We make robotic welding equipment and sell it from our catalogue to integrators and small welding shops. Customers who weld with two wires lose time changing over, so we need a torch body, with its holder arm, that takes both.

1. It takes two solid steel wires, 0.8 to 1.6 mm, and delivers either one to the same neck. Each wire has its own feeder, which can draw it back and hold it.
2. Welding current is 420 A at 60 % duty, at up to 113 V open circuit. Shielding gas is 20 l/min at 0.5 bar. No live part may touch the arm.
3. Two of our power cables plug in behind. Each takes an 11.5 mm live pin and locks by a 60° turn on a 32.5 mm barrel with a 24 mm mouth. Together they pull back with 200 N, and they drag sideways.
4. Our 0.8 kg necks plug in front. Each has an insulated shank, 23 mm by 22 mm long, two opposite keys of 5 and 4 mm, a parallel 18 mm live plug, and a sprung ring that locks on a 33 mm barrel.
5. It bolts to our collision clutch: 12 mm spigot, 5 mm dowel 12.3 mm to one side, one screw from the front. The torch axis runs parallel, 116.5 mm away.
6. It survives 200 N at the wire's tip, 300 mm in front of the coupling, pushing away from the clutch, and keeps its tool point.
7. Blast air at 6 bar arrives by 6 mm tube at a G1/8 port. It reaches the neck between shank and plug, apart from the gas, and dirt must not travel back.
8. Parts worn by the wire are changed on the robot without re-teaching.
9. At most 220 x 125 x 190 mm and 2.2 kg, without neck and cables.
10. Ambient −25 to 55 °C, with spatter.
11. We need 200 a year. It is a premium product: uptime matters more than price.
12. We are a machine shop with lathes and three-axis mills. There is no five-axis machine and no money for moulds or dies.

---

## What the brief turns into

- **Crash.** 200 N × 300 mm gives 60 N·m at the coupling's mouth. At the clutch face, 370 mm behind the tip, it is 74 N·m.
- **Current.** 420 A at 60 % duty heats like 420 × √0.6 = 325 A continuous.
- **Wire.** The 1.6 mm wire sets the bend. Drawn wire yields at about 900 MPa, and it must leave the torch straight.
- **Heat and cold.** A plastic housing and a copper core grow at different rates from −25 °C upwards.

## Choosing the layout

| Question | Taken | Alternative | Why it loses |
|---|---|---|---|
| How is a wire selected? | Fixed Y junction; the feeders park the idle wire | Moving gate | Adds a drive and a seal in live, dusty gas, though the feeders can already withdraw |
| Angle of each inlet | 17° | 12° | At the same cable spacing the body grows about 40 mm, to some 236 mm; the limit is 220 |
| | | 25° | In the same turning length the radius falls to 169 mm: 206,000 × 0.8 / 169 = 975 MPa, so the wire takes a set |
| What holds the neck? | Steel sleeve in the arm | The copper contact | 60 N·m on a 22.9/19.2 mm copper wall is about 100 MPa, and the tool point would hang on insulation |
| Contact with the plug | Bought louvre band | Slotted copper socket | Slots would cut the land on which the plug's O-ring seals |
| Housing | Milled acetal | Milled aluminium | Needs insulation as well, and adds about 0.45 kg, which passes 2.2 kg |

So there are two structures. The arm and sleeve carry force and set the tool point. The live core behind them carries only current, gas and wire.

## Turning a wire without bending it for good

Each wire follows a 250 mm radius from inlet to outlet. The 1.6 mm wire sees 206,000 × 0.8 / 250 = 660 MPa and stays elastic.

A wire tip must never meet a rim, so every mouth is wider than the bore before it. The guide tube has 2.5 mm and the collar 4 mm. The merging insert opens at 5.6 mm, narrows to 2.4 mm and joins a common 3 mm channel. The outlet guide opens at 4.4 mm and narrows to 2.5 mm.

A tip parked 26 mm behind the arm's foot lies about 16 mm short of the common channel. The feeders must ensure this, because nothing in the body stops two wires from meeting.

## Carrying 420 A

Each contact tube screws into a brass junction block, and its shoulder carries the current. The tube's 11.5 mm pin, bored 6.5 mm, has 71 mm² of copper: 5.9 A/mm². The neck seat has 122 mm² at the band's groove: 3.4 A/mm². The band is rated 400 A. That covers the 325 A r.m.s., but each spell at 420 A passes it by 5 %.

One tube makes about 2.2 W at 420 A (12.5 µΩ × 420²). I estimate 7 W for the whole core with its joints, to be tested.

The core hangs on the phenolic insulator, which is clamped to the arm. Between insulator and cable seats, some 105 mm, acetal shrinks 0.44 mm more than copper over 45 K. Each socket therefore stands 1 mm clear of its tube's shoulder, and its O-ring slides on the pin.

## Taking the crash

- **Sleeve.** The neck presses on the 23 mm bore with about 35 MPa (6 × 60,000 / (23 × 21²)). The 33/29 mm wall at the foot sees 67 N·m, or 47 MPa.
- **Seat in the arm.** The 40 mm hub bears on 13 mm of length, so the edge pressure is about 60 MPa. The shrink fit gives only some 25 MPa by estimate. A lip, a dowel and retaining compound back it up, but aren't shown to keep the edge closed.
- **Arm.** The weakest section lies just above the foot. There 68.6 N·m × 9.3 mm / 7,500 mm⁴ gives about 85 MPa, against 276 MPa yield for 6061-T6.
- **Clutch screw.** It needs at least 74 N·m / 16 mm = 4.6 kN of clamp to stop the boss tipping.

## Materials and processes for 200 a year

Moulds and dies are ruled out, so the pieces are cut from solid; only the guide tube starts as drawn tube.

| Piece | Count | Material | Process and what it asks |
|---|---|---|---|
| Holder arm | 1 | aluminium 6061-T6 | milled from front and rear, anodised; one straight air drilling |
| Upper, lower shell | 1 each | acetal | milled; pockets open at the parting face |
| Rear plate | 1 | acetal | milled; each slanted seat tilted in soft jaws |
| Cable socket | 2 | acetal | turned; bayonet milled from the side |
| Insulator | 1 | phenolic laminate | turned; fits finished in one chucking |
| Contact tube | 2 | copper | turned; two spanner flats |
| Neck seat | 1 | copper | turned |
| Junction block | 1 | brass C360 | milled; inlet ports on an angle plate |
| Guide tube, guide collar | 2 each | brass C360 | turned |
| Merging insert | 2 halves | tool steel O1 | turned, milled, hardened, ground |
| Outlet guide | 1 | case-hardening steel 16MnCr5 | turned; wire way case-hardened |
| Coupling sleeve | 1 | stainless steel 303 | turned; keyways and bayonet milled |

The fitting, check valve, contact band, O-rings, pins, inserts and screws are bought.

## Gas and air, kept apart

Gas enters through the pins, leaves each guide tube by four slits and runs round it. It then passes a ring of holes in the collar, the insert's flats and a ring of holes in the outlet guide. The narrowest place has about 6 mm², so 20 l/min flows at 56 m/s.

Air passes the check valve and drops through one 7.5 mm drilling in the arm. It enters the sleeve and follows the outside of the insulator to the neck. O-rings part the two ways. The body holds no wiring.

## Screws in plastic

Steel limiters carry the clamp of the 18 M4 screws, so the acetal under their heads isn't squeezed. Four M5 screws hold the housing to the arm. Their inserts sit in acetal, so they get only 1 N·m: 1 / (0.2 × 0.005) = 1 kN each, 4 kN together, against a 200 N cable pull and up to 0.31 kN from the blast air (0.6 × π/4 × (31.4² − 18²)). Locking patches, whose drag would come on top, aren't in the model yet.

## Assembly and service

1. Join block, collars, neck seat and insulator.
2. Lay this core in the lower shell, close the upper shell, and add the rear plate.
3. Screw in the contact tubes, then fit the sockets.
4. Screw on the arm with its sleeve already shrunk in.
5. Fit merging insert, outlet guide and contact band from the front, and the guide tubes through the pins.

With the neck off, a 7 mm box spanner removes the outlet guide through the sleeve, and the insert follows. With a cable off, a screwdriver removes that guide tube. The sleeve stays put. The guide collars are the exception: they come out only after socket and contact tube.

## Check against the brief

| Need | Verdict |
|---|---|
| Two wires, 0.8 to 1.6 mm | Bend met: 660 MPa against about 900; feeding drag to be tested |
| 420 A at 60 % | Not met: the band is 5 % over its rating while welding; heating to be tested |
| Insulation, 113 V | Not met at an empty socket, whose pin is bare without a cap; about 3 mm of insulator and air between live seat and sleeve, to be tested |
| Gas 20 l/min, air 6 bar | Separate ways provided; the check valve stops dirt at the port; flow and leakage to be tested, also with a dirty valve seat |
| Cable, neck and clutch fits | Sizes met (cable 11.5, 32.5, 24 mm; neck 23, 18, 33 mm, keys 5 and 4 mm; clutch 12, 5, 12.3 mm); to be tried on real samples |
| Cable pull 200 N | Clamp met when new: 4 kN against 0.51 kN, air included; thin bayonet walls, creep and sideways drag to be tested |
| Crash 200 N | Strength met in the stated direction: arm 85 of 276 MPa, sleeve 47 of about 240 MPa; tool point not shown until the sleeve's seat is changed, its return then to be tested |
| Change of wear parts | Met for tubes, insert and outlet guide; collars need a socket and contact tube off |
| 220 x 125 x 190 mm | Met: 196 x 112 x 168 mm |
| 2.2 kg | Met: about 1.8 kg |
| −25 to 55 °C, spatter | Gaps round the live core met: 1 mm for 0.44 mm at the sockets, 0.5 mm for 0.26 mm round the block; at −25 °C the housing shrinks onto the insulator's disc by about 0.15 mm (85 × 10⁻⁶ × 65 × 45 − 0.1), so the shells need over 0.25 mm of play there; the FKM O-rings need a grade rated for −25 °C; cold and spatter are then to be tested |
| Shop limits | Met: no moulds, dies or five-axis work |
| Price, 200 a year | Not costed; machine hours to be worked out |

Three weak spots stay open. The M5 clamp will relax as acetal creeps; the loss must be worked out, and the inserts backed with steel if too little is left. The cable bayonets have only 0.8 to 1 mm of acetal under their grooves; the buyer must state the sideways drag, which may call for a stronger plastic. A crash can unload one edge of the sleeve's seat, which needs a longer hub or a tighter fit.

Besides the shells' play at the disc, the O-rings' grade and the missing locking patches, two more things must change before release; the model still has the 400 A band and lacks the cap for an empty socket. The contact band runs 5 % over its rating while welding, and must give way to one rated for at least 420 A in the hot core. Whether such a band fits the present groove is still to be checked, as a wider one would cut into the O-ring's land. Both inlets share one core, so the idle cable is live and must be insulated at its feeder; with that cable off, its bare pin can carry 113 V. The manual therefore has every power source locked off before a cable or the neck comes off, and kept off while a socket is empty or the neck is off, as a finger can reach the live seat through the sleeve. To weld with one cable, the empty socket needs an insulating cap that locks on and closes the pin, or shielding gas escapes there. How it locks is still to be worked out: the bayonet's spring sits in the cable's nut, so the cap needs such a nut or a spring of its own, and a seal on the 11.5 mm pin.

design.py (build123d, millimetres) builds the pieces and their assembly, and ends with product, the parts list, where each made piece names the folder of its shop programs. Its other words: bodies: what moves as one, the first standing still; joins: how the copies of a body hold; joints: a tree, each at 0 in the pose drawn; after: joints that move first; holds_by: the pair that keeps a setting, or hand, or load; flexible: thin and springy; stops: copies that meet at the end of a range; order: each copy with the way it comes from, and how far; show: about six seconds of the product at work; stands: false if it is held, hung or bolted down; mounted: what a wall, door or bench holds; comes_out: pulls right out; prop: only held or worked on; part_of: the larger machine; in_place: wound, tied or threaded where it sits; carries: the load of its use; yearly: how many are made in a year; spec: the ratings, loads, sizes and flows of such a product; tools: tool points with their payload. Part 1 of 2:

FILE: design.py
"""Two-wire robotic MIG/MAG torch body with its holder arm.

x runs forward along the outlet, from the rear face of the arm's foot. The two inlets lie in the
level plane and meet the outlet at VERTEX_X; an "s" is a distance along an inlet from that point.

The steel sleeve, fast in the arm, alone sets the tool point and takes a crash. The live core behind it
only passes current, gas and wire, and its wear parts come out at the ends with the housing shut.
"""
import functools
import math

from build123d import *


# Axes
SPLAY = 17  # each inlet against the outlet
VERTEX_X = -19
BEND_R = 250  # each wire sweeps from its inlet into the outlet; 1.6 mm steel stays elastic at 660 MPa
ARM_REACH = 116.5  # outlet to mounting bore
COLLAR_R = 34.5  # housing collar and arm foot
BLEND_R = 4  # hollow blends on arm and housing
LEAD = 0.5  # lead-in chamfers

# Holder arm
FOOT_T = 16
WEB_X = (4.5, 10)
WEB_CORNER_R = 5
BOSS_R, BOSS_X, BOSS_FRONT_X = 16.5, -21, 11
COLUMN_X, COLUMN_Z, COLUMN_CORNER_R = -13.5, 40, 6
WINDOW_W, WINDOW_H, WINDOW_R, WINDOW_Z = 19, 29, 7, 77.5
MOUNT_D, MOUNT_L = 12, 10  # H7, for the collision clutch's spigot
MOUNT_HEAD_D = 18  # room for the clutch screw's head
DOWEL_D, DOWEL_L, DOWEL_Y, DOWEL_IN = 5, 12, 12.3, 6
PORT_Z = 54.5
PORT_D, PORT_PITCH, PORT_CORE = 9.73, 0.907, 8.8  # G1/8, ISO 228
PORT_TAP, PORT_DEPTH, PORT_THROAT, PORT_THROAT_L = 14, 15.5, 6, 20
FOOT_BORE_D, FOOT_BORE_L, FOOT_LIP_D = 40, 14.5, 33.5  # H7 seat of the sleeve's hub, and the lip that stops it
FOOT_SCREW_R, FOOT_SCREW_GRIP = 27.5, 9.5  # four M5 from the front
FOOT_PIN_ANGLE = 156  # from the top

# Blast air: it runs round the live core to the neck's own air way, apart from the gas
AIR_X, AIR_D, AIR_TOP = 7.5, 7.5, 53  # one drilling up the arm, in line with the sleeve's dowel
RIB_R, RIB_Z, RIB_ROOT_R = 7, 51, 12  # the rib on the arm's front that holds it
SLEEVE_AIR_D = 4
VALVE_L, VALVE_THREAD_L, VALVE_SPIGOT_D, VALVE_SEAT_L, VALVE_SEAT_D, BALL_D, VALVE_LIFT = 8, 5, 8.5, 2.2, 3, 4, 1.5

# Housing
COLLAR_X, CONE_ANGLE, COLLAR_EDGE_R = -28.5, 35, 3
COLLAR_GAP = 0.2  # to the foot, so that the screws clamp the insulator and not the thin rim
HALF_T = 23.7
WAIST_ANGLE, WAIST_APEX_X = 21, -9.5  # the round flanks' axes, and where they would meet
LOBE_Y, LOBE_R, LOBE_X, LOBE_CONE, LOBE_EDGE_R = 28.4, 26.3, -77, 45, 2
SEAM_X, REAR_X = -93.5, -112.5
SHELL_SCREWS = [(-23.5, 28.8, 13.5, 20), (-81.3, 50.9, 6.2, 10)]  # x, y to either side, grip, length; the counterbores end before their lips run out thin
SHELL_PIN = (-50, 32)
CHANNEL_R, SEAT_ROOM_R = 9.5, 14
POCKET_PLAY, POCKET_GAP = 0.1, 0.5  # over the block, and round it, where the acetal grows and shrinks freely
RELIEF_LEDGE, RELIEF_TOP = 4, 19  # an air gap keeps the block's heat off the outer wall

# Rear plate
SEAT_S, WEDGE_R, WEDGE_L = 97.5, 25.5, 7.9
CENTRE_SCREW_Z, CENTRE_SCREW_GRIP = 13.2, 12
CORNER_SCREW, CORNER_SCREW_GRIP = (38, 17), 8  # under the sockets
PLATE_PIN = (38.5, 4.5)

# Cable socket: the maker's own bayonet for its power cables
FLANGE_R, FLANGE_T = 26, 9.5
BARREL_R, SOCKET_L, MOUTH_R, MOUTH_FLOOR = 16.25, 30.5, 12, 11
SOCKET_SCREWS, SOCKET_SCREW_R, SOCKET_SCREW_GRIP = 6, 20.75, 3
SPIGOT_D, SPIGOT_L = 26, 2
SOCKET_PIN_D, SOCKET_PIN_L = 3, 10
SOCKET_LAND, SOCKET_RAMP = 8, 1.7
TUBE_PLAY = 1  # to the contact tube's shoulder: the acetal housing grows and shrinks along the core
INLET_GROOVE = (7.5, 9.5)  # closed on both sides, so that the O-ring goes with the socket as it slides on the pin
DIMPLE_D, DIMPLE_DEPTH, DIMPLE_Z = 2.4, 0.2, 6.8  # on top of the flange, in line with the lock
CAP_D, CAP_T = 7.7, 1.2  # soft, and squeezed into the counterbore

# Bayonet grooves of sockets and sleeve: in at the mouth, up a ramp, over a crest into the lock
BAYONET_TURN, TRACK_FLOOR_R, ENTRY_FLOOR, TRACK_W = 60, 13, 12.8, 6.8
TRACK_ANGLE = 20  # from the lock; the track's walls stand parallel to this line
TRACK_START, TRACK_CREST, TRACK_LOCK = -9.3, 2, 5
TRACK_DETENT, TRACK_RELEASE = 0.6, 15  # the lock lies behind the crest, and a flank of this angle leads out of it
TRACK_CORNER_R, ENTRY_W, ENTRY_FLARE, ENTRY_HOOK_R = 1.7, 5.5, 1, 2.5

# Live core
BLOCK_X, BLOCK_T, BLOCK_FRONT_W, BLOCK_S, BLOCK_SIDE, BLOCK_CORNER_R = -13, 25, 32, 52, 13.5, 4
BLOCK_FLOOR_X, PORT_FLOOR_S = -28, 26
SLOT_X, SLOT_W, SLOT_R = -37, 18.6, 3.2  # keys the merging insert; the gas passes at its ends
GAS_D, GAS_END_S = 9.5, 16.5
TUBE_D, TUBE_BORE, TUBE_THREAD, TUBE_THREAD_L = 18, 6.5, 12, 15  # M12x1
TUBE_ROOM_D, TUBE_ROOM_S = 7.6, 99.5  # the gas runs round the guide tube
TUBE_SHOULDER_S, TUBE_AF, TUBE_FLAT_L = 102.5, 16, 6
TUBE_WAIST_D, TUBE_WAIST_S = 15, (56, 92)
PIN_D, PIN_S, PIN_MOUTH_D = 11.5, 125.7, 9
PIN_TIP_D, PIN_LEAD = 10.7, 0.8  # leads the pin into the socket's O-ring
FINE_PITCH, RELIEF_W, RELIEF_UNDER, TAP_SHORT = 1, 2.5, 1.5, 1.5
NECK_THREAD, NECK_THREAD_L, NECK_COLLAR_D, NECK_AF = 20, 11.5, 27, 24  # M20x1
NECK_D, NECK_PRESS, NECK_PRESS_X, NECK_RING_X = 23, 0.08, 2.5, 5.5  # pressed into the insulator up to its collar
NECK_SOCKET_D, NECK_SOCKET_X, NECK_FRONT_X = 18, 8, 24  # H8 and parallel, so that the neck's plug can't wedge
BAND_D, BAND_X, BAND_W, BAND_T, BAND_BITE, BAND_GAP = 19.2, 9, 9, 0.2, 0.2, 1  # its louvres press on the plug, and carry the current
CORD, GLAND, GLAND_W = 1.5, 1.2, 2.2  # O-ring cord, and the room that it is squeezed into
END_PLAY = 0.2

# Wire way, for 0.8 to 1.6 mm; each piece's mouth is wider than the bore before it
WIRE_BORE, FUNNEL, STEM_D = 2.5, 60, 6
LINER_D, LINER_MOUTH_D, LINER_TAIL_S = 6.35, 6.15, 103  # 1/4 in tube; the pin's bore centres it, and its funnel the cable's liner
LINER_THREAD, LINER_PITCH, LINER_THREAD_L, LINER_RELIEF = 5, 0.5, 7, (4.2, 1.5)  # M5x0.5
SLIT_W, SLIT_L = 0.5, 9  # narrower than the thinnest wire; they pass the gas and take a screwdriver
GUIDE_HEAD_L, GUIDE_THREAD_L, GUIDE_NOSE_D, GUIDE_BORE, GUIDE_END_S = 9, 6.5, 10.8, 4, 15.5
GUIDE_HOLES = (8, 1.5, 4)  # for the gas: count, diameter, radius
MERGE_D, MERGE_X, MERGE_TIP_D, MERGE_AF, MERGE_TONGUE = 14.8, -32, 5, 11, 8  # the gas passes along two flats
MERGE_IN_D, MERGE_OUT_D, MERGE_MEET_X = 2.4, 3, -8
MERGE_MOUTH_D, MERGE_MOUTH_Y, MERGE_FUNNEL_X = 5.6, 3.9, -20
OUTLET_THREAD, OUTLET_X, OUTLET_L, OUTLET_AF, OUTLET_HEX_L = 16, 1, 23, 7, 6  # M16x1
OUTLET_SEAT_D, OUTLET_MOUTH_D, OUTLET_FUNNEL_L = 7, 4.4, 8.8
OUTLET_HOLES = (6, 2, 5.5)

# Insulator
DISC_R, DISC_T, PILOT_L, SKIRT_D, SKIRT_X = 32.5, 8, 5, 27, 25.5
PILOT_PLAY = 0.1  # as turned; the neck seat's press fit swells the pilot, and the sleeve's closes its bore

# Neck coupling, the maker's own: the neck's insulated shank lies in the bore, its shoulder on the mouth, its two keys in the keyways.
# The spring is in the neck's lock ring, as in the cables' nuts: 250 N, which locks and lets go with 2.2 N m on greased tracks.
SLEEVE_R, SLEEVE_X, SLEEVE_LAND, SLEEVE_RAMP = 16.5, 49.5, 8.9, 2
SLEEVE_BORE, SLEEVE_BORE_X = 23, 27.5  # H7
SLEEVE_ROOM_D, SLEEVE_ROOM_X = 29, 26  # centres the insulator, and leads the air along its skirt
SLEEVE_PRESS = 0.05  # s6, shrunk into the foot with a retaining compound
SLEEVE_DOWEL_D, SLEEVE_DOWEL_L, SLEEVE_DOWEL_R, NOTCH_R, NOTCH_PLAY = 8, 16, 17, 16.7, 0.02
KEYWAYS, KEYWAY_R, KEYWAY_L, KEYWAY_CORNER_R = ((120, 5), (300, 4)), 14.5, 5, 1.6  # angle and width H7: a neck fits one way only
NECK_REACH = 300  # from the sleeve to the wire's tip

# Push-in fitting and blanking plug
FITTING_AF, FITTING_HEX_L, FITTING_D, FITTING_L, FITTING_THREAD_L, FITTING_CLOCK = 12, 8.5, 11, 10.3, 7, 10
RING_D, RING_T, RING_GAP, HOSE_D = 11.8, 1.5, 1, 6
PLUG_IN, PLUG_OUT, PLUG_GRIP_D, PLUG_GRIP_L = 12, 1.5, 2, 5

# Fasteners
CLEAR = {3: 3.4, 5: 5.5}
HEAD_D = {4: 7, 5: 8.5}
LOW_HEAD_H, LOW_HEAD_AF = 2.8, 2.5  # DIN 7984, M4
LIMITER_D, LIMITER_BORE, LIMITER_HOLE = 5.5, 4.3, 5.4  # steel sleeves carry the M4 screws' clamp through the acetal to the inserts
CBORE_D = {3: 6.5, 4: 7.5, 5: 9.5}
KEY_AF = {3: 2, 4: 3, 5: 4}
BUTTON_D, BUTTON_H, BUTTON_RIM = 5.7, 1.65, 0.25
INSERT_L, SHORT_INSERT_L, INSERT_ROOM = 8, 4, 1.5
LOCATOR_D, LOCATOR_L, FOOT_PIN_L, PIN_ROOM, SLIP = 4, 12, 20, 1, 0.1
PRESS = 0.03  # a reamed hole in metal is so much under its pin

# Welding wire, as the feeders hold it before a weld
WIRE_D, WIRE_L, WIRE_PARK_X, WIRE_FEED = 1.2, 45, -26, 19  # the feed in degrees of the sweep

# Places that follow from the sizes
SIN, COS = math.sin(math.radians(SPLAY)), math.cos(math.radians(SPLAY))
UP, DOWN = (Align.CENTER, Align.CENTER, Align.MIN), (Align.CENTER, Align.CENTER, Align.MAX)
SIDES = (1, -1)
BEND_X = VERTEX_X + BEND_R * math.tan(math.radians(SPLAY / 2))  # where the sweeps end
COLLAR_S = PORT_FLOOR_S + GUIDE_HEAD_L
NECK_REAR_X = BLOCK_X - NECK_THREAD_L
NECK_TAP_X = OUTLET_X - 2 * FINE_PITCH
OUTLET_HEAD_L = NECK_SOCKET_X - OUTLET_X
NOTCH_X = AIR_X - END_PLAY  # the lip stops the sleeve before its notch ends
VALVE_X = COLUMN_X + PORT_DEPTH
BALL_X = VALVE_X - VALVE_L + VALVE_SEAT_L + math.sqrt(BALL_D**2 - VALVE_SEAT_D**2) / 2
DRILL_POINT = 140


def clock(radius, angle):
    """y, z of a point at an angle from the top."""
    return radius * math.sin(math.radians(angle)), radius * math.cos(math.radians(angle))


FOOT_SCREWS = [clock(FOOT_SCREW_R, 45 + 90 * i) for i in range(4)]
FOOT_PIN = clock(FOOT_SCREW_R, FOOT_PIN_ANGLE)
SHELL_SCREW_PLACES = [(x, side * y, grip, length) for x, y, grip, length in SHELL_SCREWS for side in SIDES]
SHELL_PIN_XY = [(SHELL_PIN[0], side * SHELL_PIN[1]) for side in SIDES]
CENTRE_SCREW_YZ = [(0, side * CENTRE_SCREW_Z) for side in SIDES]
CORNER_SCREW_YZ = [(a * CORNER_SCREW[0], b * CORNER_SCREW[1]) for a in SIDES for b in SIDES]
PLATE_PIN_YZ = [(side * PLATE_PIN[0], side * PLATE_PIN[1]) for side in SIDES]
SOCKET_SCREW_XY = [clock(SOCKET_SCREW_R, 360 / SOCKET_SCREWS * i)[::-1] for i in range(SOCKET_SCREWS)]


def inlet(side, s=0):
    """On an inlet's axis: z points to the cable, x up."""
    return Plane((VERTEX_X - s * COS, side * s * SIN, 0), x_dir=(0, 0, 1), z_dir=(-COS, side * SIN, 0))


def facing(x, y=0, z=0, way=1):
    """Square to the outlet: z points forward (way 1) or back (way -1), x up."""
    return Plane((x, y, z), x_dir=(0, 0, 1), z_dir=(way, 0, 0))


def sweep_y(x):
    """How far a wire's sweep lies beside the outlet."""
    return BEND_R - math.sqrt(BEND_R**2 - (BEND_X - x) ** 2)


def funnel_depth(mouth, d, angle=FUNNEL):
    return (mouth - d) / 2 / math.tan(math.radians(angle / 2))


def turned(profile):
    """A body of revolution about z from (diameter, z) points."""
    with BuildPart() as body:
        with BuildSketch(Plane.XZ):
            Polygon(*[(d / 2, z) for d, z in profile], align=None)
        revolve(axis=Axis.Z)
    return body.part


def bore(*steps, lead=0.0):
    """A stepped hole down from z = 0, from (diameter, depth) steps, with a lead-in at its mouth."""
    first = steps[0][0]
    profile, top = [(0, 0), (first + 2 * lead, 0)], lead
    for d, depth in steps:
        profile += [(d, -top), (d, -depth)]
        top = depth
    return turned(list(dict.fromkeys(profile + [(0, -top)])))


def insert_hole(size, length=INSERT_L):
    return bore((size + 1, length + INSERT_ROOM))


def pin_hole(d, depth, fit=0.0):
    return bore((d + fit, depth + PIN_ROOM), lead=0.3)


def web_outline():
    """The two straight flanks that run from the foot up to the boss."""
    lean = math.degrees(math.asin((COLLAR_R - BOSS_R) / ARM_REACH))
    (y0, z0), (y1, z1) = clock(COLLAR_R, 90 - lean), clock(BOSS_R, 90 - lean)
    return [(y0, z0), (y1, ARM_REACH + z1), (-y1, ARM_REACH + z1), (-y0, z0)]


def front_outline():
    """The foot, and the rib that rises from it."""
    with BuildSketch() as outline:
        Circle(COLLAR_R)
        with Locations((0, RIB_Z / 2)):
            Rectangle(2 * RIB_R, RIB_Z)
        with Locations((0, RIB_Z)):
            Circle(RIB_R)
        fillet([v for v in outline.vertices() if 0 < v.Y < COLLAR_R], RIB_ROOT_R)
    return outline.sketch


def make_holder_arm():
    with BuildPart() as blends:
        with BuildSketch(Plane.YZ) as raised:
            Circle(COLLAR_R)
            with Locations((0, ARM_REACH / 2)):
                Rectangle(2 * BOSS_R, ARM_REACH)
            with Locations((0, ARM_REACH)):
                Circle(BOSS_R)
            fillet([v for v in raised.vertices() if 0 < v.Y < COLLAR_R], WEB_CORNER_R)
        extrude(amount=WEB_X[0])
        with BuildSketch(Plane.YZ.offset(WEB_X[0])):
            Rectangle(4 * COLLAR_R, 4 * ARM_REACH)
        extrude(amount=WEB_X[1] - WEB_X[0])
        extrude(Plane.YZ.offset(WEB_X[1]) * front_outline(), amount=FOOT_T - WEB_X[1], dir=(1, 0, 0))
        fillet([e for x in WEB_X for e in blends.edges().filter_by_position(Axis.X, x - 0.01, x + 0.01) if abs(e.center().Y) < 1.5 * COLLAR_R and abs(e.center().Z) < 1.5 * ARM_REACH], BLEND_R)
    with BuildPart() as arm:
        # Foot and web
        with BuildSketch(Plane.YZ):
            Circle(COLLAR_R)
            with Locations((0, ARM_REACH)):
                Circle(BOSS_R)
            Polygon(*web_outline(), align=None)
        extrude(amount=FOOT_T)
        add(blends.part, mode=Mode.INTERSECT)
        # Column and boss
        with BuildSketch(Plane.YZ) as column:
            with Locations((0, COLUMN_Z)):
                Rectangle(2 * BOSS_R, ARM_REACH - COLUMN_Z, align=(Align.CENTER, Align.MIN))
            fillet(column.vertices().group_by(Axis.Y)[0], COLUMN_CORNER_R)
        extrude(amount=COLUMN_X)
        with BuildSketch(Plane.YZ.offset(BOSS_FRONT_X)):
            with Locations((0, ARM_REACH)):
                Circle(BOSS_R)
        extrude(amount=BOSS_X - BOSS_FRONT_X)
        chamfer(arm.faces().sort_by(Axis.X)[0].edges(), LEAD)
        # Window
        with BuildSketch(Plane.YZ):
            with Locations((0, WINDOW_Z)):
                RectangleRounded(WINDOW_W, WINDOW_H, WINDOW_R)
        extrude(amount=FOOT_T, both=True, mode=Mode.SUBTRACT)
        chamfer([e for e in arm.edges().filter_by_position(Axis.X, COLUMN_X - 0.01, COLUMN_X + 0.01) if abs(e.center().Y) < WINDOW_W / 2 + 1 and abs(e.center().Z - WINDOW_Z) < WINDOW_H / 2 + 1], LEAD)
        # Mounting bore and dowel
        with Locations(facing(BOSS_X, 0, ARM_REACH, -1)):
            add(bore((MOUNT_D, MOUNT_L), (MOUNT_HEAD_D, BOSS_FRONT_X - BOSS_X), lead=0.3), mode=Mode.SUBTRACT)
        with Locations(facing(BOSS_X, DOWEL_Y, ARM_REACH, -1)):
            add(pin_hole(DOWEL_D, DOWEL_IN, -PRESS), mode=Mode.SUBTRACT)
        # Seat of the coupling, and the housing's screws and pin
        with Locations(facing(0, way=-1)):
            add(bore((FOOT_BORE_D, FOOT_BORE_L), (FOOT_LIP_D, FOOT_T), lead=LEAD), mode=Mode.SUBTRACT)
        with Locations(*[facing(FOOT_T, y, z) for y, z in FOOT_SCREWS]):
            add(bore((CBORE_D[5], FOOT_T - FOOT_SCREW_GRIP), (CLEAR[5], FOOT_T)), mode=Mode.SUBTRACT)
        with Locations(facing(0, *FOOT_PIN, -1)):
            add(pin_hole(LOCATOR_D, (FOOT_PIN_L - DISC_T) / 2, -PRESS), mode=Mode.SUBTRACT)
        # Air port, and the drilling that enters through the hole of the sleeve's dowel
        with Locations(facing(COLUMN_X, 0, PORT_Z, -1)):
            add(bore((PORT_D, PORT_TAP), (PORT_CORE, PORT_DEPTH), (PORT_THROAT, PORT_THROAT_L)), mode=Mode.SUBTRACT)
        with Locations(under(AIR_X, 0, -COLLAR_R)):
            add(bore((SLEEVE_DOWEL_D - PRESS, COLLAR_R), lead=LEAD), mode=Mode.SUBTRACT)
        with Locations((AIR_X, 0, 0)):
            add(turned([(0, 0), (AIR_D, 0), (AIR_D, AIR_TOP), (0, AIR_TOP + funnel_depth(AIR_D, 0, DRILL_POINT))]), mode=Mode.SUBTRACT)
    return arm.part


def is_crease(part, edge):
    a, b = [f.normal_at(edge @ 0.5) for f in part.faces() if edge in f.edges()]
    return a.get_angle(b) > 5


@functools.cache
def housing_skin():
    """The outside of one half shell: collar and cone, flat waist with round flanks, two lobes."""
    flank = math.radians(WAIST_ANGLE)
    waist_x = (COLLAR_X + 8, LOBE_X - 3)
    half = [(WAIST_APEX_X - x) * math.tan(flank) + HALF_T / math.cos(flank) for x in waist_x]
    with BuildPart() as skin:
        with BuildSketch(Plane.XY.offset(-BLEND_R)):
            Polygon((waist_x[0], -half[0]), (waist_x[0], half[0]), (waist_x[1], half[1]), (waist_x[1], -half[1]), align=None)
        extrude(amount=HALF_T + BLEND_R)
        fillet([e for e in skin.edges().group_by(Axis.Z)[-1] if abs(e.center().Y) > 1], HALF_T)
        with BuildSketch(Plane.XY.offset(-BLEND_R)):
            with Locations((SEAM_X, 0)):
                Rectangle(waist_x[1] - SEAM_X, 2 * LOBE_Y, align=(Align.MIN, Align.CENTER))
        extrude(amount=HALF_T + BLEND_R)
        for y, r, back, edge, angle, edge_r in [(0, COLLAR_R, -COLLAR_GAP, COLLAR_X, CONE_ANGLE, COLLAR_EDGE_R)] + [(side * LOBE_Y, LOBE_R, SEAM_X, LOBE_X, LOBE_CONE, LOBE_EDGE_R) for side in SIDES]:
            drop = r / 2
            tip = edge + math.copysign(drop / math.tan(math.radians(angle)), edge - back)
            with BuildSketch(Plane.XZ.offset(-y)) as section:
                Polygon((back, 0), (back, -r), (edge, -r), (tip, drop - r), (tip, 0), align=None)
                fillet([v for v in section.vertices() if abs(v.X - edge) < 0.01], edge_r)
            revolve(axis=Axis((0, y, 0), (1, 0, 0)))
        split(bisect_by=Plane.XY.offset(-BLEND_R / 2))
        creases = [e for e in skin.edges() if e.center().Z > 0 and SEAM_X + 1 < e.center().X < -1 and is_crease(skin.part, e)]
        fillet(creases, BLEND_R)
        split(bisect_by=Plane.XY)
    return skin.part


def block_outline(inset=0):
    """The junction block from above: its rear faces stand square to the inlets."""
    x, y = VERTEX_X - BLOCK_S * COS + BLOCK_SIDE * SIN, BLOCK_S * SIN + BLOCK_SIDE * COS
    with BuildSketch() as outline:
        Polygon((BLOCK_X, -BLOCK_FRONT_W / 2), (BLOCK_X, BLOCK_FRONT_W / 2), (x, y), (VERTEX_X - BLOCK_S / COS, 0), (x, -y), align=None)
        if inset:
            offset(amount=-inset, kind=Kind.INTERSECTION)
        fillet(outline.vertices(), BLOCK_CORNER_R)
    return outline.sketch


@functools.cache
def half_shell():
    """What both shells share. The parting face is z = 0."""
    with BuildPart() as shell:
        add(housing_skin())
        # Rooms for block, contact tubes, neck seat and insulator
        extrude(block_outline(-POCKET_GAP), amount=BLOCK_T / 2 + POCKET_PLAY, dir=(0, 0, 1), mode=Mode.SUBTRACT)
        extrude(block_outline(RELIEF_LEDGE), amount=RELIEF_TOP, dir=(0, 0, 1), mode=Mode.SUBTRACT)
        with Locations(*[inlet(side, BLOCK_S - 1) for side in SIDES]):
            Cylinder(CHANNEL_R, SEAT_S - BLOCK_S, align=UP, mode=Mode.SUBTRACT)
        with Locations(facing(-COLLAR_GAP)):
            add(bore((2 * DISC_R + SLIP, DISC_T - COLLAR_GAP), (2 * SEAT_ROOM_R, -BLOCK_X - COLLAR_GAP), lead=0.3), mode=Mode.SUBTRACT)
        # Inserts for the arm and the rear plate, and the plate's pin
        with Locations(*[facing(-DISC_T, y, z) for y, z in FOOT_SCREWS if z > 0]):
            add(insert_hole(5), mode=Mode.SUBTRACT)
        with Locations(*[facing(SEAM_X, y, z, -1) for y, z in CENTRE_SCREW_YZ + CORNER_SCREW_YZ if z > 0]):
            add(insert_hole(4), mode=Mode.SUBTRACT)
        with Locations(facing(SEAM_X, *PLATE_PIN, -1)):
            add(pin_hole(LOCATOR_D, LOCATOR_L / 2, SLIP), mode=Mode.SUBTRACT)
    return shell.part


def under(x, y, z=0):
    """On a shell's parting face, looking out of it."""
    return Plane((x, y, z), x_dir=(1, 0, 0), z_dir=(0, 0, -1))


def make_upper_shell():
    with BuildPart() as shell:
        add(half_shell())
        for x, y, grip, length in SHELL_SCREW_PLACES:
            with Locations(under(x, y)):
                add(insert_hole(3, length - grip), mode=Mode.SUBTRACT)
        with Locations(*[under(x, y) for x, y in SHELL_PIN_XY]):
            add(pin_hole(LOCATOR_D, LOCATOR_L / 2, SLIP), mode=Mode.SUBTRACT)
    return shell.part


def make_lower_shell():
    with BuildPart() as shell:
        add(half_shell())
        for x, y, grip, _ in SHELL_SCREW_PLACES:
            with Locations((x, y, COLLAR_R)):
                add(bore((CBORE_D[3], COLLAR_R - grip), (CLEAR[3], COLLAR_R)), mode=Mode.SUBTRACT)
        with Locations(*[under(x, y) for x, y in SHELL_PIN_XY]):
            add(pin_hole(LOCATOR_D, LOCATOR_L / 2), mode=Mode.SUBTRACT)
        with Locations(facing(-DISC_T, -FOOT_PIN[0], -FOOT_PIN[1])):
            add(pin_hole(LOCATOR_D, (FOOT_PIN_L - DISC_T) / 2, SLIP), mode=Mode.SUBTRACT)
    return shell.part


def plate_outline():
    """The housing's rear end: two lobes and the flat between them."""
    with BuildSketch() as outline:
        Rectangle(2 * LOBE_Y, 2 * HALF_T)
        with Locations(*[(side * LOBE_Y, 0) for side in SIDES]):
            Circle(LOBE_R)
        fillet([v for v in outline.vertices() if abs(v.X) < LOBE_Y and abs(abs(v.Y) - HALF_T) < 0.01], BLEND_R)
    return outline.sketch


def plate_body():
    with BuildPart() as body:
        extrude(Plane.YZ.offset(SEAM_X) * plate_outline(), amount=SEAM_X - REAR_X, dir=(-1, 0, 0))
        # Seats square to the inlets: wedges toward the middle, slanted faces outside
        with Locations(*[inlet(side, SEAT_S) for side in SIDES]):
            Cylinder(WEDGE_R, WEDGE_L, align=DOWN)
            Cylinder(2 * LOBE_R, FLANGE_T * 2, align=UP, mode=Mode.SUBTRACT)
    return body.part


def make_rear_plate():
    with BuildPart() as plate:
        add(plate_body())
        for side in SIDES:
            with Locations(inlet(side, SEAT_S)):
                add(bore((SPIGOT_D, SPIGOT_L + END_PLAY), (TUBE_D + 0.5, 2 * TUBE_D), lead=0.3), mode=Mode.SUBTRACT)
                with Locations(*SOCKET_SCREW_XY):
                    add(insert_hole(4), mode=Mode.SUBTRACT)
                with Locations((0, side * SOCKET_SCREW_R)):
                    add(pin_hole(SOCKET_PIN_D, SOCKET_PIN_L / 2), mode=Mode.SUBTRACT)
        thick = SEAM_X - REAR_X
        with Locations(*[facing(REAR_X, y, z, -1) for y, z in CENTRE_SCREW_YZ]):
            add(bore((CBORE_D[4], thick - CENTRE_SCREW_GRIP), (LIMITER_HOLE, thick), lead=0.4), mode=Mode.SUBTRACT)
        with Locations(*[facing(REAR_X, y, z, -1) for y, z in CORNER_SCREW_YZ]):
            add(bore((CBORE_D[4], thick - CORNER_SCREW_GRIP), (LIMITER_HOLE, thick)), mode=Mode.SUBTRACT)
        with Locations(*[facing(SEAM_X, y, z) for y, z in PLATE_PIN_YZ]):
            add(pin_hole(LOCATOR_D, LOCATOR_L / 2), mode=Mode.SUBTRACT)
    return plate.part


def track_outline(land, ramp):
    """A bayonet track seen from outside: x runs toward the lock, y away from the mouth."""
    r, flank = TRACK_W / 2, math.radians(TRACK_RELEASE)
    centre = land - TRACK_DETENT + r
    foot = (TRACK_LOCK - r * math.sin(flank), centre - r * math.cos(flank))
    top = (foot[0] - (land - foot[1]) / math.tan(flank), land)
    with BuildSketch() as track:
        with BuildLine():
            Polyline((TRACK_LOCK, centre + r), (TRACK_START, centre + r), (TRACK_START, land - ramp), (TRACK_CREST, land), top, foot)
            ThreePointArc(foot, (TRACK_LOCK + r, centre), (TRACK_LOCK, centre + r))
        make_face()
        fillet(track.vertices().group_by(Axis.X)[0], TRACK_CORNER_R)
    return track.sketch


def entry_outline(land, ramp):
    """The flared slot that leads from the mouth to the track, round a hook onto its ramp."""
    back, half, wide = land - TRACK_DETENT + TRACK_W - 0.3, ENTRY_W / 2, ENTRY_W / 2 + ENTRY_FLARE
    hook, end = (half, land - ramp), half + 2 * ENTRY_HOOK_R
    with BuildSketch() as entry:
        Polygon((-wide, -ENTRY_W), (wide, -ENTRY_W), (wide, -ENTRY_FLARE), (half, 2 * ENTRY_FLARE), hook, (end, land + LEAD), (end, back), (-half, back), (-half, 2 * ENTRY_FLARE), (-wide, -ENTRY_FLARE), align=None)
        fillet([v for v in entry.vertices() if v.Y > land], TRACK_CORNER_R)
        fillet(entry.vertices().sort_by_distance(hook)[0], ENTRY_HOOK_R)
    return entry.sketch


def radial(angle, mouth, out):
    c, s = math.cos(math.radians(angle)), math.sin(math.radians(angle))
    return Plane((out * c, out * s, mouth), x_dir=(s, -c, 0), z_dir=(c, s, 0))


def bayonet_track(mouth, land, ramp):
    side = radial(TRACK_ANGLE, mouth, 1)
    with BuildPart() as track:
        extrude(side * track_outline(land, ramp), amount=2 * TRACK_FLOOR_R, dir=side.z_dir)
        Cylinder(TRACK_FLOOR_R, mouth, rotation=(0, 0, 180), align=UP, mode=Mode.SUBTRACT)
    return track.part


def bayonet_entry(mouth, land, ramp):
    side = radial(BAYONET_TURN, mouth, ENTRY_FLOOR)
    with BuildPart() as entry:
        extrude(side * entry_outline(land, ramp), amount=TRACK_FLOOR_R, dir=side.z_dir)
    return entry.part


def socket_profile():
    """Outside from the mouth to the seat, then the bore from the seat to the mouth: (diameter, z)."""
    barrel, flange, spigot, edge = 2 * BARREL_R, 2 * FLANGE_R, SPIGOT_D - SLIP, 0.6
    shoulder, passage, gland, (near, far) = TUBE_SHOULDER_S - SEAT_S + TUBE_PLAY, PIN_D + 0.3, PIN_D + 2 * GLAND, INLET_GROOVE
    outside = [(barrel - 2 * LEAD, SOCKET_L), (barrel, SOCKET_L - LEAD), (barrel, FLANGE_T), (flange - 2 * edge, FLANGE_T), (flange, FLANGE_T - edge),
               (flange, edge), (flange - 2 * edge, 0), (spigot, 0), (spigot, LEAD - SPIGOT_L), (spigot - 2 * LEAD, -SPIGOT_L)]
    inside = [(TUBE_D + 1.5, -SPIGOT_L), (TUBE_D + 0.5, LEAD - SPIGOT_L), (TUBE_D + 0.5, shoulder), (passage + 2 * LEAD, shoulder), (passage, shoulder + LEAD),
              (passage, near), (gland, near), (gland, far), (passage, far), (passage, MOUTH_FLOOR), (2 * MOUTH_R, MOUTH_FLOOR), (2 * MOUTH_R, SOCKET_L)]
    return outside, inside


def make_cable_socket():
    outside, inside = socket_profile()
    with BuildPart() as socket:
        add(turned(outside + inside))
        with PolarLocations(0, 2):
            add(bayonet_track(SOCKET_L, SOCKET_LAND, SOCKET_RAMP), mode=Mode.SUBTRACT)
            add(bayonet_entry(SOCKET_L, SOCKET_LAND, SOCKET_RAMP), mode=Mode.SUBTRACT)
        with Locations(*[(x, y, FLANGE_T) for x, y in SOCKET_SCREW_XY]):
            add(bore((CBORE_D[4], FLANGE_T - SOCKET_SCREW_GRIP), (LIMITER_HOLE, FLANGE_T)), mode=Mode.SUBTRACT)
        with Locations(*[under(0, side * SOCKET_SCREW_R) for side in SIDES]):
            add(pin_hole(SOCKET_PIN_D, SOCKET_PIN_L / 2, SLIP), mode=Mode.SUBTRACT)
        with Locations(Plane((FLANGE_R, 0, DIMPLE_Z), z_dir=(1, 0, 0))):
            add(bore((DIMPLE_D, DIMPLE_DEPTH)), mode=Mode.SUBTRACT)
    return socket.part


def stud(d, end, shoulder):
    """A fine thread from its end up to a shoulder; the relief groove holds the O-ring."""
    return [(d - 1.4, end), (d, end + 0.7), (d, shoulder - RELIEF_W), (d - RELIEF_UNDER, shoulder - RELIEF_W), (d - RELIEF_UNDER, shoulder)]


def port(d, depth):
    """The steps of the hole for such a stud: O-ring gland, thread, tap drill."""
    return (d - RELIEF_UNDER + 2 * GLAND, GLAND_W), (d, depth - TAP_SHORT), (d - FINE_PITCH, depth)


def flats(across, z0, z1):
    """What two flats at +x and -x take away."""
    with BuildPart() as cuts:
        with Locations(*[(side * across, 0, z0) for side in SIDES]):
            Box(across, 4 * across, z1 - z0, align=UP)
    return cuts.part


def tube_profile():
    """z = 0 is the shoulder that carries the current into the block."""
    shoulder, tip = TUBE_SHOULDER_S - BLOCK_S, PIN_S - BLOCK_S
    start, end, slope = TUBE_WAIST_S[0] - BLOCK_S, TUBE_WAIST_S[1] - BLOCK_S, TUBE_D - TUBE_WAIST_D
    waist = [(TUBE_D, start), (TUBE_WAIST_D, start + slope), (TUBE_WAIST_D, end - slope), (TUBE_D, end)]
    outside = stud(TUBE_THREAD, -TUBE_THREAD_L, 0) + [(TUBE_D - 0.6, 0), (TUBE_D, 0.3), *waist, (TUBE_D, shoulder - LEAD), (TUBE_D - 2 * LEAD, shoulder), (PIN_D, shoulder), (PIN_D, tip - PIN_LEAD), (PIN_TIP_D, tip)]
    room = TUBE_ROOM_S - BLOCK_S
    inside = [(PIN_MOUTH_D, tip), (TUBE_BORE, tip - funnel_depth(PIN_MOUTH_D, TUBE_BORE)), (TUBE_BORE, room + funnel_depth(TUBE_ROOM_D, TUBE_BORE, DRILL_POINT)), (TUBE_ROOM_D, room),
              (TUBE_ROOM_D, funnel_depth(PIN_MOUTH_D, TUBE_ROOM_D) - TUBE_THREAD_L), (PIN_MOUTH_D, -TUBE_THREAD_L)]
    return outside, inside


def make_contact_tube():
    outside, inside = tube_profile()
    shoulder = TUBE_SHOULDER_S - BLOCK_S
    with BuildPart() as tube:
        add(turned(outside + inside))
        add(flats(TUBE_AF, shoulder - TUBE_FLAT_L, shoulder), mode=Mode.SUBTRACT)  # for the spanner
    return tube.part


def slot_outline():
    """Seen along the outlet: x is up."""
    with BuildSketch() as slot:
        RectangleRounded(MERGE_TONGUE + END_PLAY, SLOT_W, SLOT_R)
    return slot.sketch


def make_junction_block():
    """Joins current and gas of both inlets"""
    with BuildPart() as block:
        extrude(block_outline(), amount=BLOCK_T / 2, both=True)
        with Locations(facing(BLOCK_X)):
            add(bore(*port(NECK_THREAD, BLOCK_X - BLOCK_FLOOR_X), lead=0.3), mode=Mode.SUBTRACT)
        extrude(facing(SLOT_X) * slot_outline(), amount=BLOCK_FLOOR_X - SLOT_X, mode=Mode.SUBTRACT)
        with Locations(*[inlet(side, BLOCK_S) for side in SIDES]):
            add(bore(*port(TUBE_THREAD, BLOCK_S - PORT_FLOOR_S), (GAS_D, BLOCK_S - GAS_END_S), lead=0.3), mode=Mode.SUBTRACT)
    return block.part


def gas_holes(holes, length):
    """What a ring of holes takes away, from z = 0 up."""
    count, d, radius = holes
    with BuildPart() as ring:
        with PolarLocations(radius, count):
            Cylinder(d / 2, length, align=UP)
    return ring.part


def threaded_head(d, length):
    """z = 0 is the rear face; the wire runs toward +z."""
    return [(d - 1.2, 0), (d, 0.6), (d, length - 0.6), (d - 1.2, length)]


def stem_profile(start, end):
    return [(STEM_D, start), (STEM_D, end - 0.3), (STEM_D - 0.6, end)]


def collar_profile():
    end, core = COLLAR_S - GUIDE_END_S, LINER_THREAD - LINER_PITCH
    tapped = LINER_THREAD_L + LINER_PITCH
    drilled = tapped + 2 * LINER_PITCH
    outside = threaded_head(TUBE_THREAD, GUIDE_THREAD_L) + [(GUIDE_NOSE_D, GUIDE_HEAD_L)] + stem_profile(GUIDE_HEAD_L, end)
    inside = [(GUIDE_BORE, end), (GUIDE_BORE, drilled + funnel_depth(core, GUIDE_BORE, DRILL_POINT)), (core, drilled), (core, tapped), (LINER_THREAD, tapped), (LINER_THREAD, LEAD), (LINER_THREAD + LEAD, 0)]
    return outside, inside


def make_guide_collar():
    """Screwed home in the block; it holds the guide tube, and its wider bore lets the wire start its sweep"""
    outside, inside = collar_profile()
    with BuildPart() as collar:
        add(turned(outside + inside))
        add(gas_holes(GUIDE_HOLES, GUIDE_HEAD_L), mode=Mode.SUBTRACT)  # they take the pin spanner too
    return collar.part


def liner_profile():
    """z = 0 bears on the collar; the wire runs toward +z."""
    tail, (root, relief) = COLLAR_S - LINER_TAIL_S, LINER_RELIEF
    outside = [(LINER_D, tail), (LINER_D, 0), (root, 0), (root, relief), (LINER_THREAD, relief), (LINER_THREAD, LINER_THREAD_L - LEAD), (LINER_THREAD - 2 * LEAD, LINER_THREAD_L)]
    inside = [(WIRE_BORE, LINER_THREAD_L), (WIRE_BORE, tail + funnel_depth(LINER_MOUTH_D, WIRE_BORE)), (LINER_MOUTH_D, tail)]
    return outside, inside


def make_guide_tube():
    """Keeps the wire from buckling in the contact tube, and unscrews through the pin"""
    outside, inside = liner_profile()
    with BuildPart() as tube:
        add(turned(outside + inside))
        with Locations((0, 0, outside[0][1])):
            Box(SLIT_W, 2 * LINER_D, SLIT_L, align=UP, mode=Mode.SUBTRACT)
            Box(2 * LINER_D, SLIT_W, SLIT_L, align=UP, mode=Mode.SUBTRACT)
    return tube.part


def outlet_profile():
    corners, nut = OUTLET_AF / math.cos(math.radians(30)) + 0.2, OUTLET_HEAD_L + OUTLET_HEX_L
    outside = threaded_head(OUTLET_THREAD, OUTLET_HEAD_L) + [(corners, OUTLET_HEAD_L), (corners, nut - LEAD), (corners - 2 * LEAD, nut)] + stem_profile(nut, OUTLET_L)
    inside = [(WIRE_BORE, OUTLET_L), (WIRE_BORE, OUTLET_FUNNEL_L), (OUTLET_MOUTH_D, funnel_depth(OUTLET_SEAT_D, OUTLET_MOUTH_D)), (OUTLET_SEAT_D, 0)]
    return outside, inside


def outlet_hexagon():
    with BuildSketch() as hexagon:
        RegularPolygon(OUTLET_AF / 2, 6, major_radius=False)
    return hexagon.sketch


def make_outlet_guide():
    """Its cone centres and clamps the merging insert; a box spanner takes it out through the sleeve"""
    outside, inside = outlet_profile()
    with BuildPart() as guide:
        add(turned(outside + inside))
        with BuildSketch(Plane.XY.offset(OUTLET_HEAD_L)):
            Circle(OUTLET_AF)
            add(outlet_hexagon(), mode=Mode.SUBTRACT)
        extrude(amount=OUTLET_HEX_L, mode=Mode.SUBTRACT)
        add(gas_holes(OUTLET_HOLES, OUTLET_HEAD_L), mode=Mode.SUBTRACT)
    return guide.part


def merge_profile():
    """z is the product's x."""
    tip = OUTLET_X + funnel_depth(OUTLET_SEAT_D, MERGE_TIP_D)
    return [(MERGE_D - 0.4, MERGE_X), (MERGE_D, MERGE_X + 0.2), (MERGE_D, tip - funnel_depth(MERGE_D, MERGE_TIP_D)), (MERGE_TIP_D, tip)]


def merge_funnel(side, along):
    """Centre and radius of a channel's funnel: along is 0 at its mouth and 1 where it has narrowed to the channel."""
    mouth, throat = Vector(0, side * MERGE_MOUTH_Y, MERGE_X), Vector(0, side * sweep_y(MERGE_FUNNEL_X), MERGE_FUNNEL_X)
    return mouth + (throat - mouth) * along, (MERGE_MOUTH_D + (MERGE_IN_D - MERGE_MOUTH_D) * along) / 2


def make_merging_insert():
    """One of two equal halves, parted at x = 0 so that the sweeps can be milled, polished and cleaned"""
    profile = merge_profile()
    tip = profile[-1][1]
    with BuildPart() as insert:
        add(turned([(0, MERGE_X), *profile, (0, tip)]))
        add(flats(MERGE_AF, MERGE_X, tip), mode=Mode.SUBTRACT)
        add(flats(MERGE_TONGUE, MERGE_X, BLOCK_FLOOR_X), mode=Mode.SUBTRACT)
        # The common channel is wider than the two that run into it, and leaves the wedge between them blunt
        with BuildSketch(Plane.XZ):
            with Locations((0, MERGE_MEET_X + BEND_R / 2)):
                SlotCenterToCenter(BEND_R, MERGE_OUT_D, rotation=90)
            split(bisect_by=Plane.YZ, keep=Keep.BOTTOM)
        revolve(axis=Axis.Z, mode=Mode.SUBTRACT)
        for side in SIDES:
            with BuildSketch(Plane.XY.offset(BEND_X)):
                Circle(MERGE_IN_D / 2)
            revolve(axis=Axis((0, side * BEND_R, BEND_X), (side, 0, 0)), revolution_arc=SPLAY, mode=Mode.SUBTRACT)
            (start, wide), (end, narrow) = merge_funnel(side, -0.1), merge_funnel(side, 1.2)
            with Locations(Plane(start, x_dir=(-1, 0, 0), z_dir=end - start)):
                Cone(wide, narrow, (end - start).length, align=UP, mode=Mode.SUBTRACT)
        split(bisect_by=Plane.YZ)
    return insert.part


def seat_profile():
    """z is the product's x."""
    collar, press, nose, root, core = -DISC_T, NECK_D + NECK_PRESS, NECK_D - SLIP, NECK_D - 2 * GLAND, OUTLET_THREAD - FINE_PITCH
    near, far = NECK_RING_X - GLAND_W / 2, NECK_RING_X + GLAND_W / 2
    outside = stud(NECK_THREAD, NECK_REAR_X, BLOCK_X) + [(NECK_COLLAR_D - 0.6, BLOCK_X), (NECK_COLLAR_D, BLOCK_X + 0.3), (NECK_COLLAR_D, collar - 0.3), (NECK_COLLAR_D - 0.6, collar),
                                                        (press, collar), (press, NECK_PRESS_X), (nose, NECK_PRESS_X + 1), (nose, near), (root, near), (root, far), (nose, far), (nose, NECK_FRONT_X - 1), (nose - 1, NECK_FRONT_X)]
    inside = [(NECK_SOCKET_D + 1, NECK_FRONT_X), (NECK_SOCKET_D, NECK_FRONT_X - 1), (NECK_SOCKET_D, BAND_X + BAND_W), (BAND_D, BAND_X + BAND_W), (BAND_D, BAND_X), (NECK_SOCKET_D, BAND_X), (NECK_SOCKET_D, NECK_SOCKET_X),
              (OUTLET_THREAD + 0.4, NECK_SOCKET_X), (OUTLET_THREAD, NECK_SOCKET_X - 0.2), (OUTLET_THREAD, NECK_TAP_X), (core, NECK_TAP_X), (core, NECK_REAR_X)]
    return outside, inside


def make_neck_seat():
    """Passes current and gas to the neck's plug, whose O-ring seals in front of the contact band"""
    outside, inside = seat_profile()
    with BuildPart() as seat:
        add(turned(outside + inside))
        add(flats(NECK_AF, BLOCK_X, -DISC_T), mode=Mode.SUBTRACT)
    return seat.part


def insulator_profile():
    """z is the product's x."""
    disc, pilot = 2 * DISC_R, SLEEVE_ROOM_D - PILOT_PLAY
    outside = [(disc - 2 * LEAD, -DISC_T), (disc, LEAD - DISC_T), (disc, -0.3), (disc - 0.6, 0), (pilot, 0), (pilot, PILOT_L - 1), (SKIRT_D, PILOT_L), (SKIRT_D, SKIRT_X - LEAD), (SKIRT_D - 2 * LEAD, SKIRT_X)]
    inside = [(NECK_D, SKIRT_X), (NECK_D, 1 - DISC_T), (NECK_D + 1, -DISC_T)]
    return outside, inside


def make_insulator():
    """Carries the live core in line with the sleeve, and parts it from sleeve and arm"""
    outside, inside = insulator_profile()
    with BuildPart() as insulator:
        add(turned(outside + inside))
        with Locations(*[(z, -y) for y, z in FOOT_SCREWS]):
            add(bore((CLEAR[5], DISC_T)), mode=Mode.SUBTRACT)
        with Locations((FOOT_PIN[1], -FOOT_PIN[0])):
            add(bore((LOCATOR_D + SLIP, DISC_T)), mode=Mode.SUBTRACT)
    return insulator.part


def sleeve_profile():
    """z is the product's x."""
    d, hub, gland = 2 * SLEEVE_R, FOOT_BORE_D + SLEEVE_PRESS, SLEEVE_ROOM_D + 2 * GLAND
    outside = [(hub - 0.6, SLIP), (hub, SLIP + 0.3), (hub, FOOT_BORE_L - 1), (hub - 1, FOOT_BORE_L), (d, FOOT_BORE_L), (d, SLEEVE_X - LEAD), (d - 2 * LEAD, SLEEVE_X)]
    inside = [(SLEEVE_BORE + 2 * LEAD, SLEEVE_X), (SLEEVE_BORE, SLEEVE_X - 1), (SLEEVE_BORE, SLEEVE_BORE_X), (SLEEVE_ROOM_D, SLEEVE_ROOM_X), (SLEEVE_ROOM_D, GLAND_W), (gland, GLAND_W), (gland, SLIP + LEAD), (gland + 0.6, SLIP)]
    return outside, inside


def keyway_outline(angle, width):
    with BuildSketch() as keyway:
        with Locations(Rot(0, 0, angle) * Pos(KEYWAY_R / 2, 0)):
            RectangleRounded(KEYWAY_R, width, KEYWAY_CORNER_R)
    return keyway.sketch


def make_coupling_sleeve():
    outside, inside = sleeve_profile()
    with BuildPart() as sleeve:
        add(turned(outside + inside))
        with PolarLocations(0, 2):
            add(bayonet_track(SLEEVE_X, SLEEVE_LAND, SLEEVE_RAMP), mode=Mode.SUBTRACT)
            add(bayonet_entry(SLEEVE_X, SLEEVE_LAND, SLEEVE_RAMP), mode=Mode.SUBTRACT)
        # The neck's keyways, the notch that slides over the arm's dowel, and the air hole
        with BuildSketch(Plane.XY.offset(SLEEVE_X)):
            for angle, width in KEYWAYS:
                add(keyway_outline(angle, width))
        extrude(amount=-KEYWAY_L, mode=Mode.SUBTRACT)
        with BuildSketch(Plane((-NOTCH_R, 0, NOTCH_X + FOOT_T / 2), x_dir=(0, 0, 1), z_dir=(-1, 0, 0))):
            SlotCenterToCenter(FOOT_T, SLEEVE_DOWEL_D + NOTCH_PLAY)
        extrude(amount=NOTCH_R, mode=Mode.SUBTRACT)
        with Locations(Plane((FOOT_BORE_D, 0, AIR_X), z_dir=(1, 0, 0))):
            add(bore((SLEEVE_AIR_D, FOOT_BORE_D)), mode=Mode.SUBTRACT)
    return sleeve.part


# Bought parts


def make_screw(d, length, low=False):
    """ISO 4762, or DIN 7984 with a low head."""
    height, key = (LOW_HEAD_H, LOW_HEAD_AF) if low else (d, KEY_AF[d])
    with BuildPart() as screw:
        tip, edge = 0.12 * d, 0.1 * d
        add(turned([(0, -length), (d - 2 * tip, -length), (d, tip - length), (d, 0), (HEAD_D[d], 0), (HEAD_D[d], height - edge), (HEAD_D[d] - 2 * edge, height), (0, height)]))
        with BuildSketch(Plane.XY.offset(height)):
            RegularPolygon(key / 2, 6, major_radius=False)
        extrude(amount=-0.55 * d, mode=Mode.SUBTRACT)
    return screw.part

def make_button_screw(length):
    """ISO 7380, M3"""
    with BuildPart() as screw:
        with BuildSketch(Plane.XZ):
            with BuildLine():
                Polyline((1.2, BUTTON_H), (0, BUTTON_H), (0, -length), (1.15, -length), (1.5, 0.35 - length), (1.5, 0), (BUTTON_D / 2, 0), (BUTTON_D / 2, BUTTON_RIM))
                RadiusArc((BUTTON_D / 2, BUTTON_RIM), (1.2, BUTTON_H), -BUTTON_D / 2)
            make_face()
        revolve(axis=Axis.Z)
        with BuildSketch(Plane.XY.offset(BUTTON_H)):
            RegularPolygon(KEY_AF[3] / 2, 6, major_radius=False)
        extrude(amount=-1.1, mode=Mode.SUBTRACT)
    return screw.part


def make_limiter(length):
    return turned([(LIMITER_BORE, 0), (LIMITER_D, 0), (LIMITER_D, length), (LIMITER_BORE, length)])


def make_insert(d, length):
    return turned([(d, 0), (d + 1, 0), (d + 1, -length), (d, -length)])


def make_pin(d, length):
    edge = 0.1 * d
    return turned([(0, 0), (d - 2 * edge, 0), (d, edge), (d, length - edge), (d - 2 * edge, length), (0, length)])


def make_o_ring(inner):
    with BuildPart() as ring:
        Torus((inner + CORD) / 2, CORD / 2)
    return ring.part


def make_valve_body():
    """z = 0 bears on the floor of the port, and the air comes from +z; its seal and spring are left undrawn"""
    spigot, seat = VALVE_L - VALVE_THREAD_L, VALVE_L - VALVE_SEAT_L
    with BuildPart() as body:
        add(turned([(PORT_THROAT, 0), (VALVE_SPIGOT_D, 0), (VALVE_SPIGOT_D, spigot), (PORT_D, spigot + 0.6), (PORT_D, VALVE_L), (VALVE_SEAT_D, VALVE_L), (VALVE_SEAT_D, seat), (PORT_THROAT, seat)]))
        Box(1, PORT_THROAT + 1, VALVE_X - BALL_X - BALL_D / 2 - VALVE_LIFT, align=UP)
        with BuildSketch(Plane.XY.offset(VALVE_L)):
            RegularPolygon(KEY_AF[5] / 2, 6, major_radius=False)
        extrude(amount=LEAD - VALVE_SEAT_L, mode=Mode.SUBTRACT)
    return body.part


def make_ball():
    with BuildPart() as ball:
        Sphere(BALL_D / 2)
    return ball.part


def make_screw_cap():
    with BuildPart() as cap:
        Cylinder(CAP_D / 2, CAP_T, align=UP)
        fillet(cap.edges().sort_by(Axis.Z)[-1], 0.5)
        Cylinder(LOW_HEAD_AF / 2 - 0.1, CAP_T, align=DOWN)
    return cap.part


def make_contact_band():
    rim, crown, end = BAND_D / 2, NECK_SOCKET_D / 2 - BAND_BITE, BAND_W - SLIP
    with BuildPart() as band:
        with BuildSketch(Plane.XZ):
            with BuildLine():
                ThreePointArc((rim, SLIP), (crown + BAND_T, BAND_W / 2), (rim, end))
                Line((rim, end), (rim - BAND_T, end))
                ThreePointArc((rim - BAND_T, end), (crown, BAND_W / 2), (rim - BAND_T, SLIP))
                Line((rim - BAND_T, SLIP), (rim, SLIP))
            make_face()
        revolve(axis=Axis.Z)
        with Locations((BAND_D / 2, 0)):
            Box(BAND_D / 2, BAND_GAP, BAND_W, align=UP, mode=Mode.SUBTRACT)
    return band.part


def make_fitting_body():
    with BuildPart() as body:
        with BuildSketch():
            RegularPolygon(FITTING_AF / 2, 6, major_radius=False, rotation=FITTING_CLOCK)
        extrude(amount=FITTING_HEX_L)
        add(turned([(0, 0), (FITTING_AF + 1.6, 0), (FITTING_AF + 1.6, FITTING_HEX_L - 0.6), (FITTING_AF - 0.4, FITTING_HEX_L), (0, FITTING_HEX_L)]), mode=Mode.INTERSECT)
        add(turned([(0, -FITTING_THREAD_L), (PORT_D - 1.2, -FITTING_THREAD_L), (PORT_D, 0.6 - FITTING_THREAD_L), (PORT_D, 1), (FITTING_D, 1), (FITTING_D, FITTING_L - 0.4), (FITTING_D - 0.8, FITTING_L), (0, FITTING_L)]))
        with Locations((0, 0, FITTING_L)):
            add(bore((HOSE_D + 2, 5), (HOSE_D, PLUG_IN - RING_GAP - RING_T), (4.5, FITTING_L + FITTING_THREAD_L)), mode=Mode.SUBTRACT)
    return body.part


def make_release_ring():
    low, top, hole = FITTING_L + RING_GAP, FITTING_L + RING_GAP + RING_T, HOSE_D + 0.1
    return turned([(hole, FITTING_L - 4), (HOSE_D + 1.9, FITTING_L - 4), (HOSE_D + 1.9, low), (RING_D, low), (RING_D, top - 0.3), (RING_D - 0.6, top), (hole + 0.6, top), (hole, top - 0.3)])


def make_blanking_plug():
    """z = 0 is the face of the release ring."""
    with BuildPart() as plug:
        add(turned([(0, -PLUG_IN), (HOSE_D - 1, -PLUG_IN), (HOSE_D, LEAD - PLUG_IN), (HOSE_D, PLUG_OUT - 1), (PLUG_GRIP_D + 1, PLUG_OUT), (PLUG_GRIP_D, PLUG_OUT + PLUG_GRIP_L), (0, PLUG_OUT + PLUG_GRIP_L)]))
        fillet(plug.edges().filter_by(GeomType.CIRCLE).sort_by(Axis.Z)[-1], 0.5)
    return plug.part


def make_wire():
    """From its tip back along the sweep, whose centre lies on +y."""
    with BuildPart() as wire:
        with BuildSketch(Plane.YZ):
            Circle(WIRE_D / 2)
        revolve(axis=Axis((0, BEND_R, 0), (0, 0, -1)), revolution_arc=math.degrees(WIRE_L / BEND_R))
    return wire.part


def parked(side):
    """At a parked wire's tip: x points the way that it is fed."""
    aside = sweep_y(WIRE_PARK_X)
    return Plane((WIRE_PARK_X, side * aside, 0), x_dir=(BEND_R - aside, side * (WIRE_PARK_X - BEND_X), 0), z_dir=(0, 0, side))


def at(plane, x=0, y=0, z=0):
    """A place in the product, whose floor lies under the collar."""
    return Pos(0, 0, COLLAR_R) * plane.location * Pos(x, y, z)


def world(x, y=0, z=0):
    return [x, y, z + COLLAR_R]


if __name__ == "__main__":
    level, overturned, axis = Plane.XY, under(0, 0), facing(0)
    air_port = facing(COLUMN_X, 0, PORT_Z, -1)
    seats = [inlet(side, SEAT_S) for side in SIDES]
    socket, tube, wire, cap = make_cable_socket(), make_contact_tube(), make_wire(), make_screw_cap()
    guide_tube, guide_collar, merging_insert = make_guide_tube(), make_guide_collar(), make_merging_insert()
    m4x10, m4x16, m4x20, m5x25 = make_screw(4, 10, low=True), make_screw(4, 16), make_screw(4, 20), make_screw(5, 25)
    socket_limiter, corner_limiter, centre_limiter = make_limiter(SOCKET_SCREW_GRIP), make_limiter(CORNER_SCREW_GRIP), make_limiter(CENTRE_SCREW_GRIP)
    insert_m4, short_insert, insert_m5 = make_insert(4, INSERT_L), make_insert(3, SHORT_INSERT_L), make_insert(5, INSERT_L)
    locator, socket_pin = make_pin(LOCATOR_D, LOCATOR_L), make_pin(SOCKET_PIN_D, SOCKET_PIN_L)
    tube_ring, pin_ring = make_o_ring(10), make_o_ring(11)
    assembly = Compound(children=[
        at(level) * make_holder_arm(),  # Holder arm-1
        at(facing(BOSS_X + DOWEL_IN, DOWEL_Y, ARM_REACH, -1)) * make_pin(DOWEL_D, DOWEL_L),  # Mounting dowel-1
        at(air_port) * make_fitting_body(),  # Air fitting body-1
        at(air_port) * make_release_ring(),  # Air fitting release ring-1
        at(air_port, z=FITTING_L + RING_GAP + RING_T) * make_blanking_plug(),  # Blanking plug-1
        at(air_port, z=-PORT_DEPTH) * make_valve_body(),  # Valve body-1
        at(facing(BALL_X, 0, PORT_Z)) * make_ball(),  # Valve ball-1
        at(under(AIR_X, 0, -SLEEVE_DOWEL_R)) * make_pin(SLEEVE_DOWEL_D, SLEEVE_DOWEL_L),  # Sleeve dowel-1
        at(axis) * make_coupling_sleeve(),  # Coupling sleeve-1
        at(axis) * make_insulator(),  # Insulator-1
        at(facing(GLAND_W / 2)) * make_o_ring(28.5),  # Air O-ring-1
        at(facing(-(FOOT_PIN_L + DISC_T) / 2, *FOOT_PIN)) * make_pin(LOCATOR_D, FOOT_PIN_L),  # Foot pin-1
        *[at(facing(FOOT_SCREW_GRIP, y, z)) * m5x25 for y, z in FOOT_SCREWS],  # Foot screw
        *[at(facing(-DISC_T, y, z)) * insert_m5 for y, z in FOOT_SCREWS],  # Foot insert
        at(level) * make_junction_block(),  # Junction block-1
        *[at(axis) * Rot(0, 0, turn) * merging_insert for turn in (0, 180)],  # Merging insert
        at(facing(OUTLET_X)) * make_outlet_guide(),  # Outlet guide-1
        at(axis) * make_neck_seat(),  # Neck seat-1
        at(facing(BAND_X)) * make_contact_band(),  # Contact band-1
        at(facing(BLOCK_X - GLAND_W / 2)) * make_o_ring(18),  # Block O-ring-1
        at(facing(NECK_RING_X)) * make_o_ring(20),  # Seat O-ring-1
        *[at(inlet(side, COLLAR_S)) * Rot(180, 0, 0) * guide_tube for side in SIDES],  # Guide tube
        *[at(inlet(side, COLLAR_S)) * Rot(180, 0, 0) * guide_collar for side in SIDES],  # Guide collar
        *[at(inlet(side, BLOCK_S)) * tube for side in SIDES],  # Contact tube
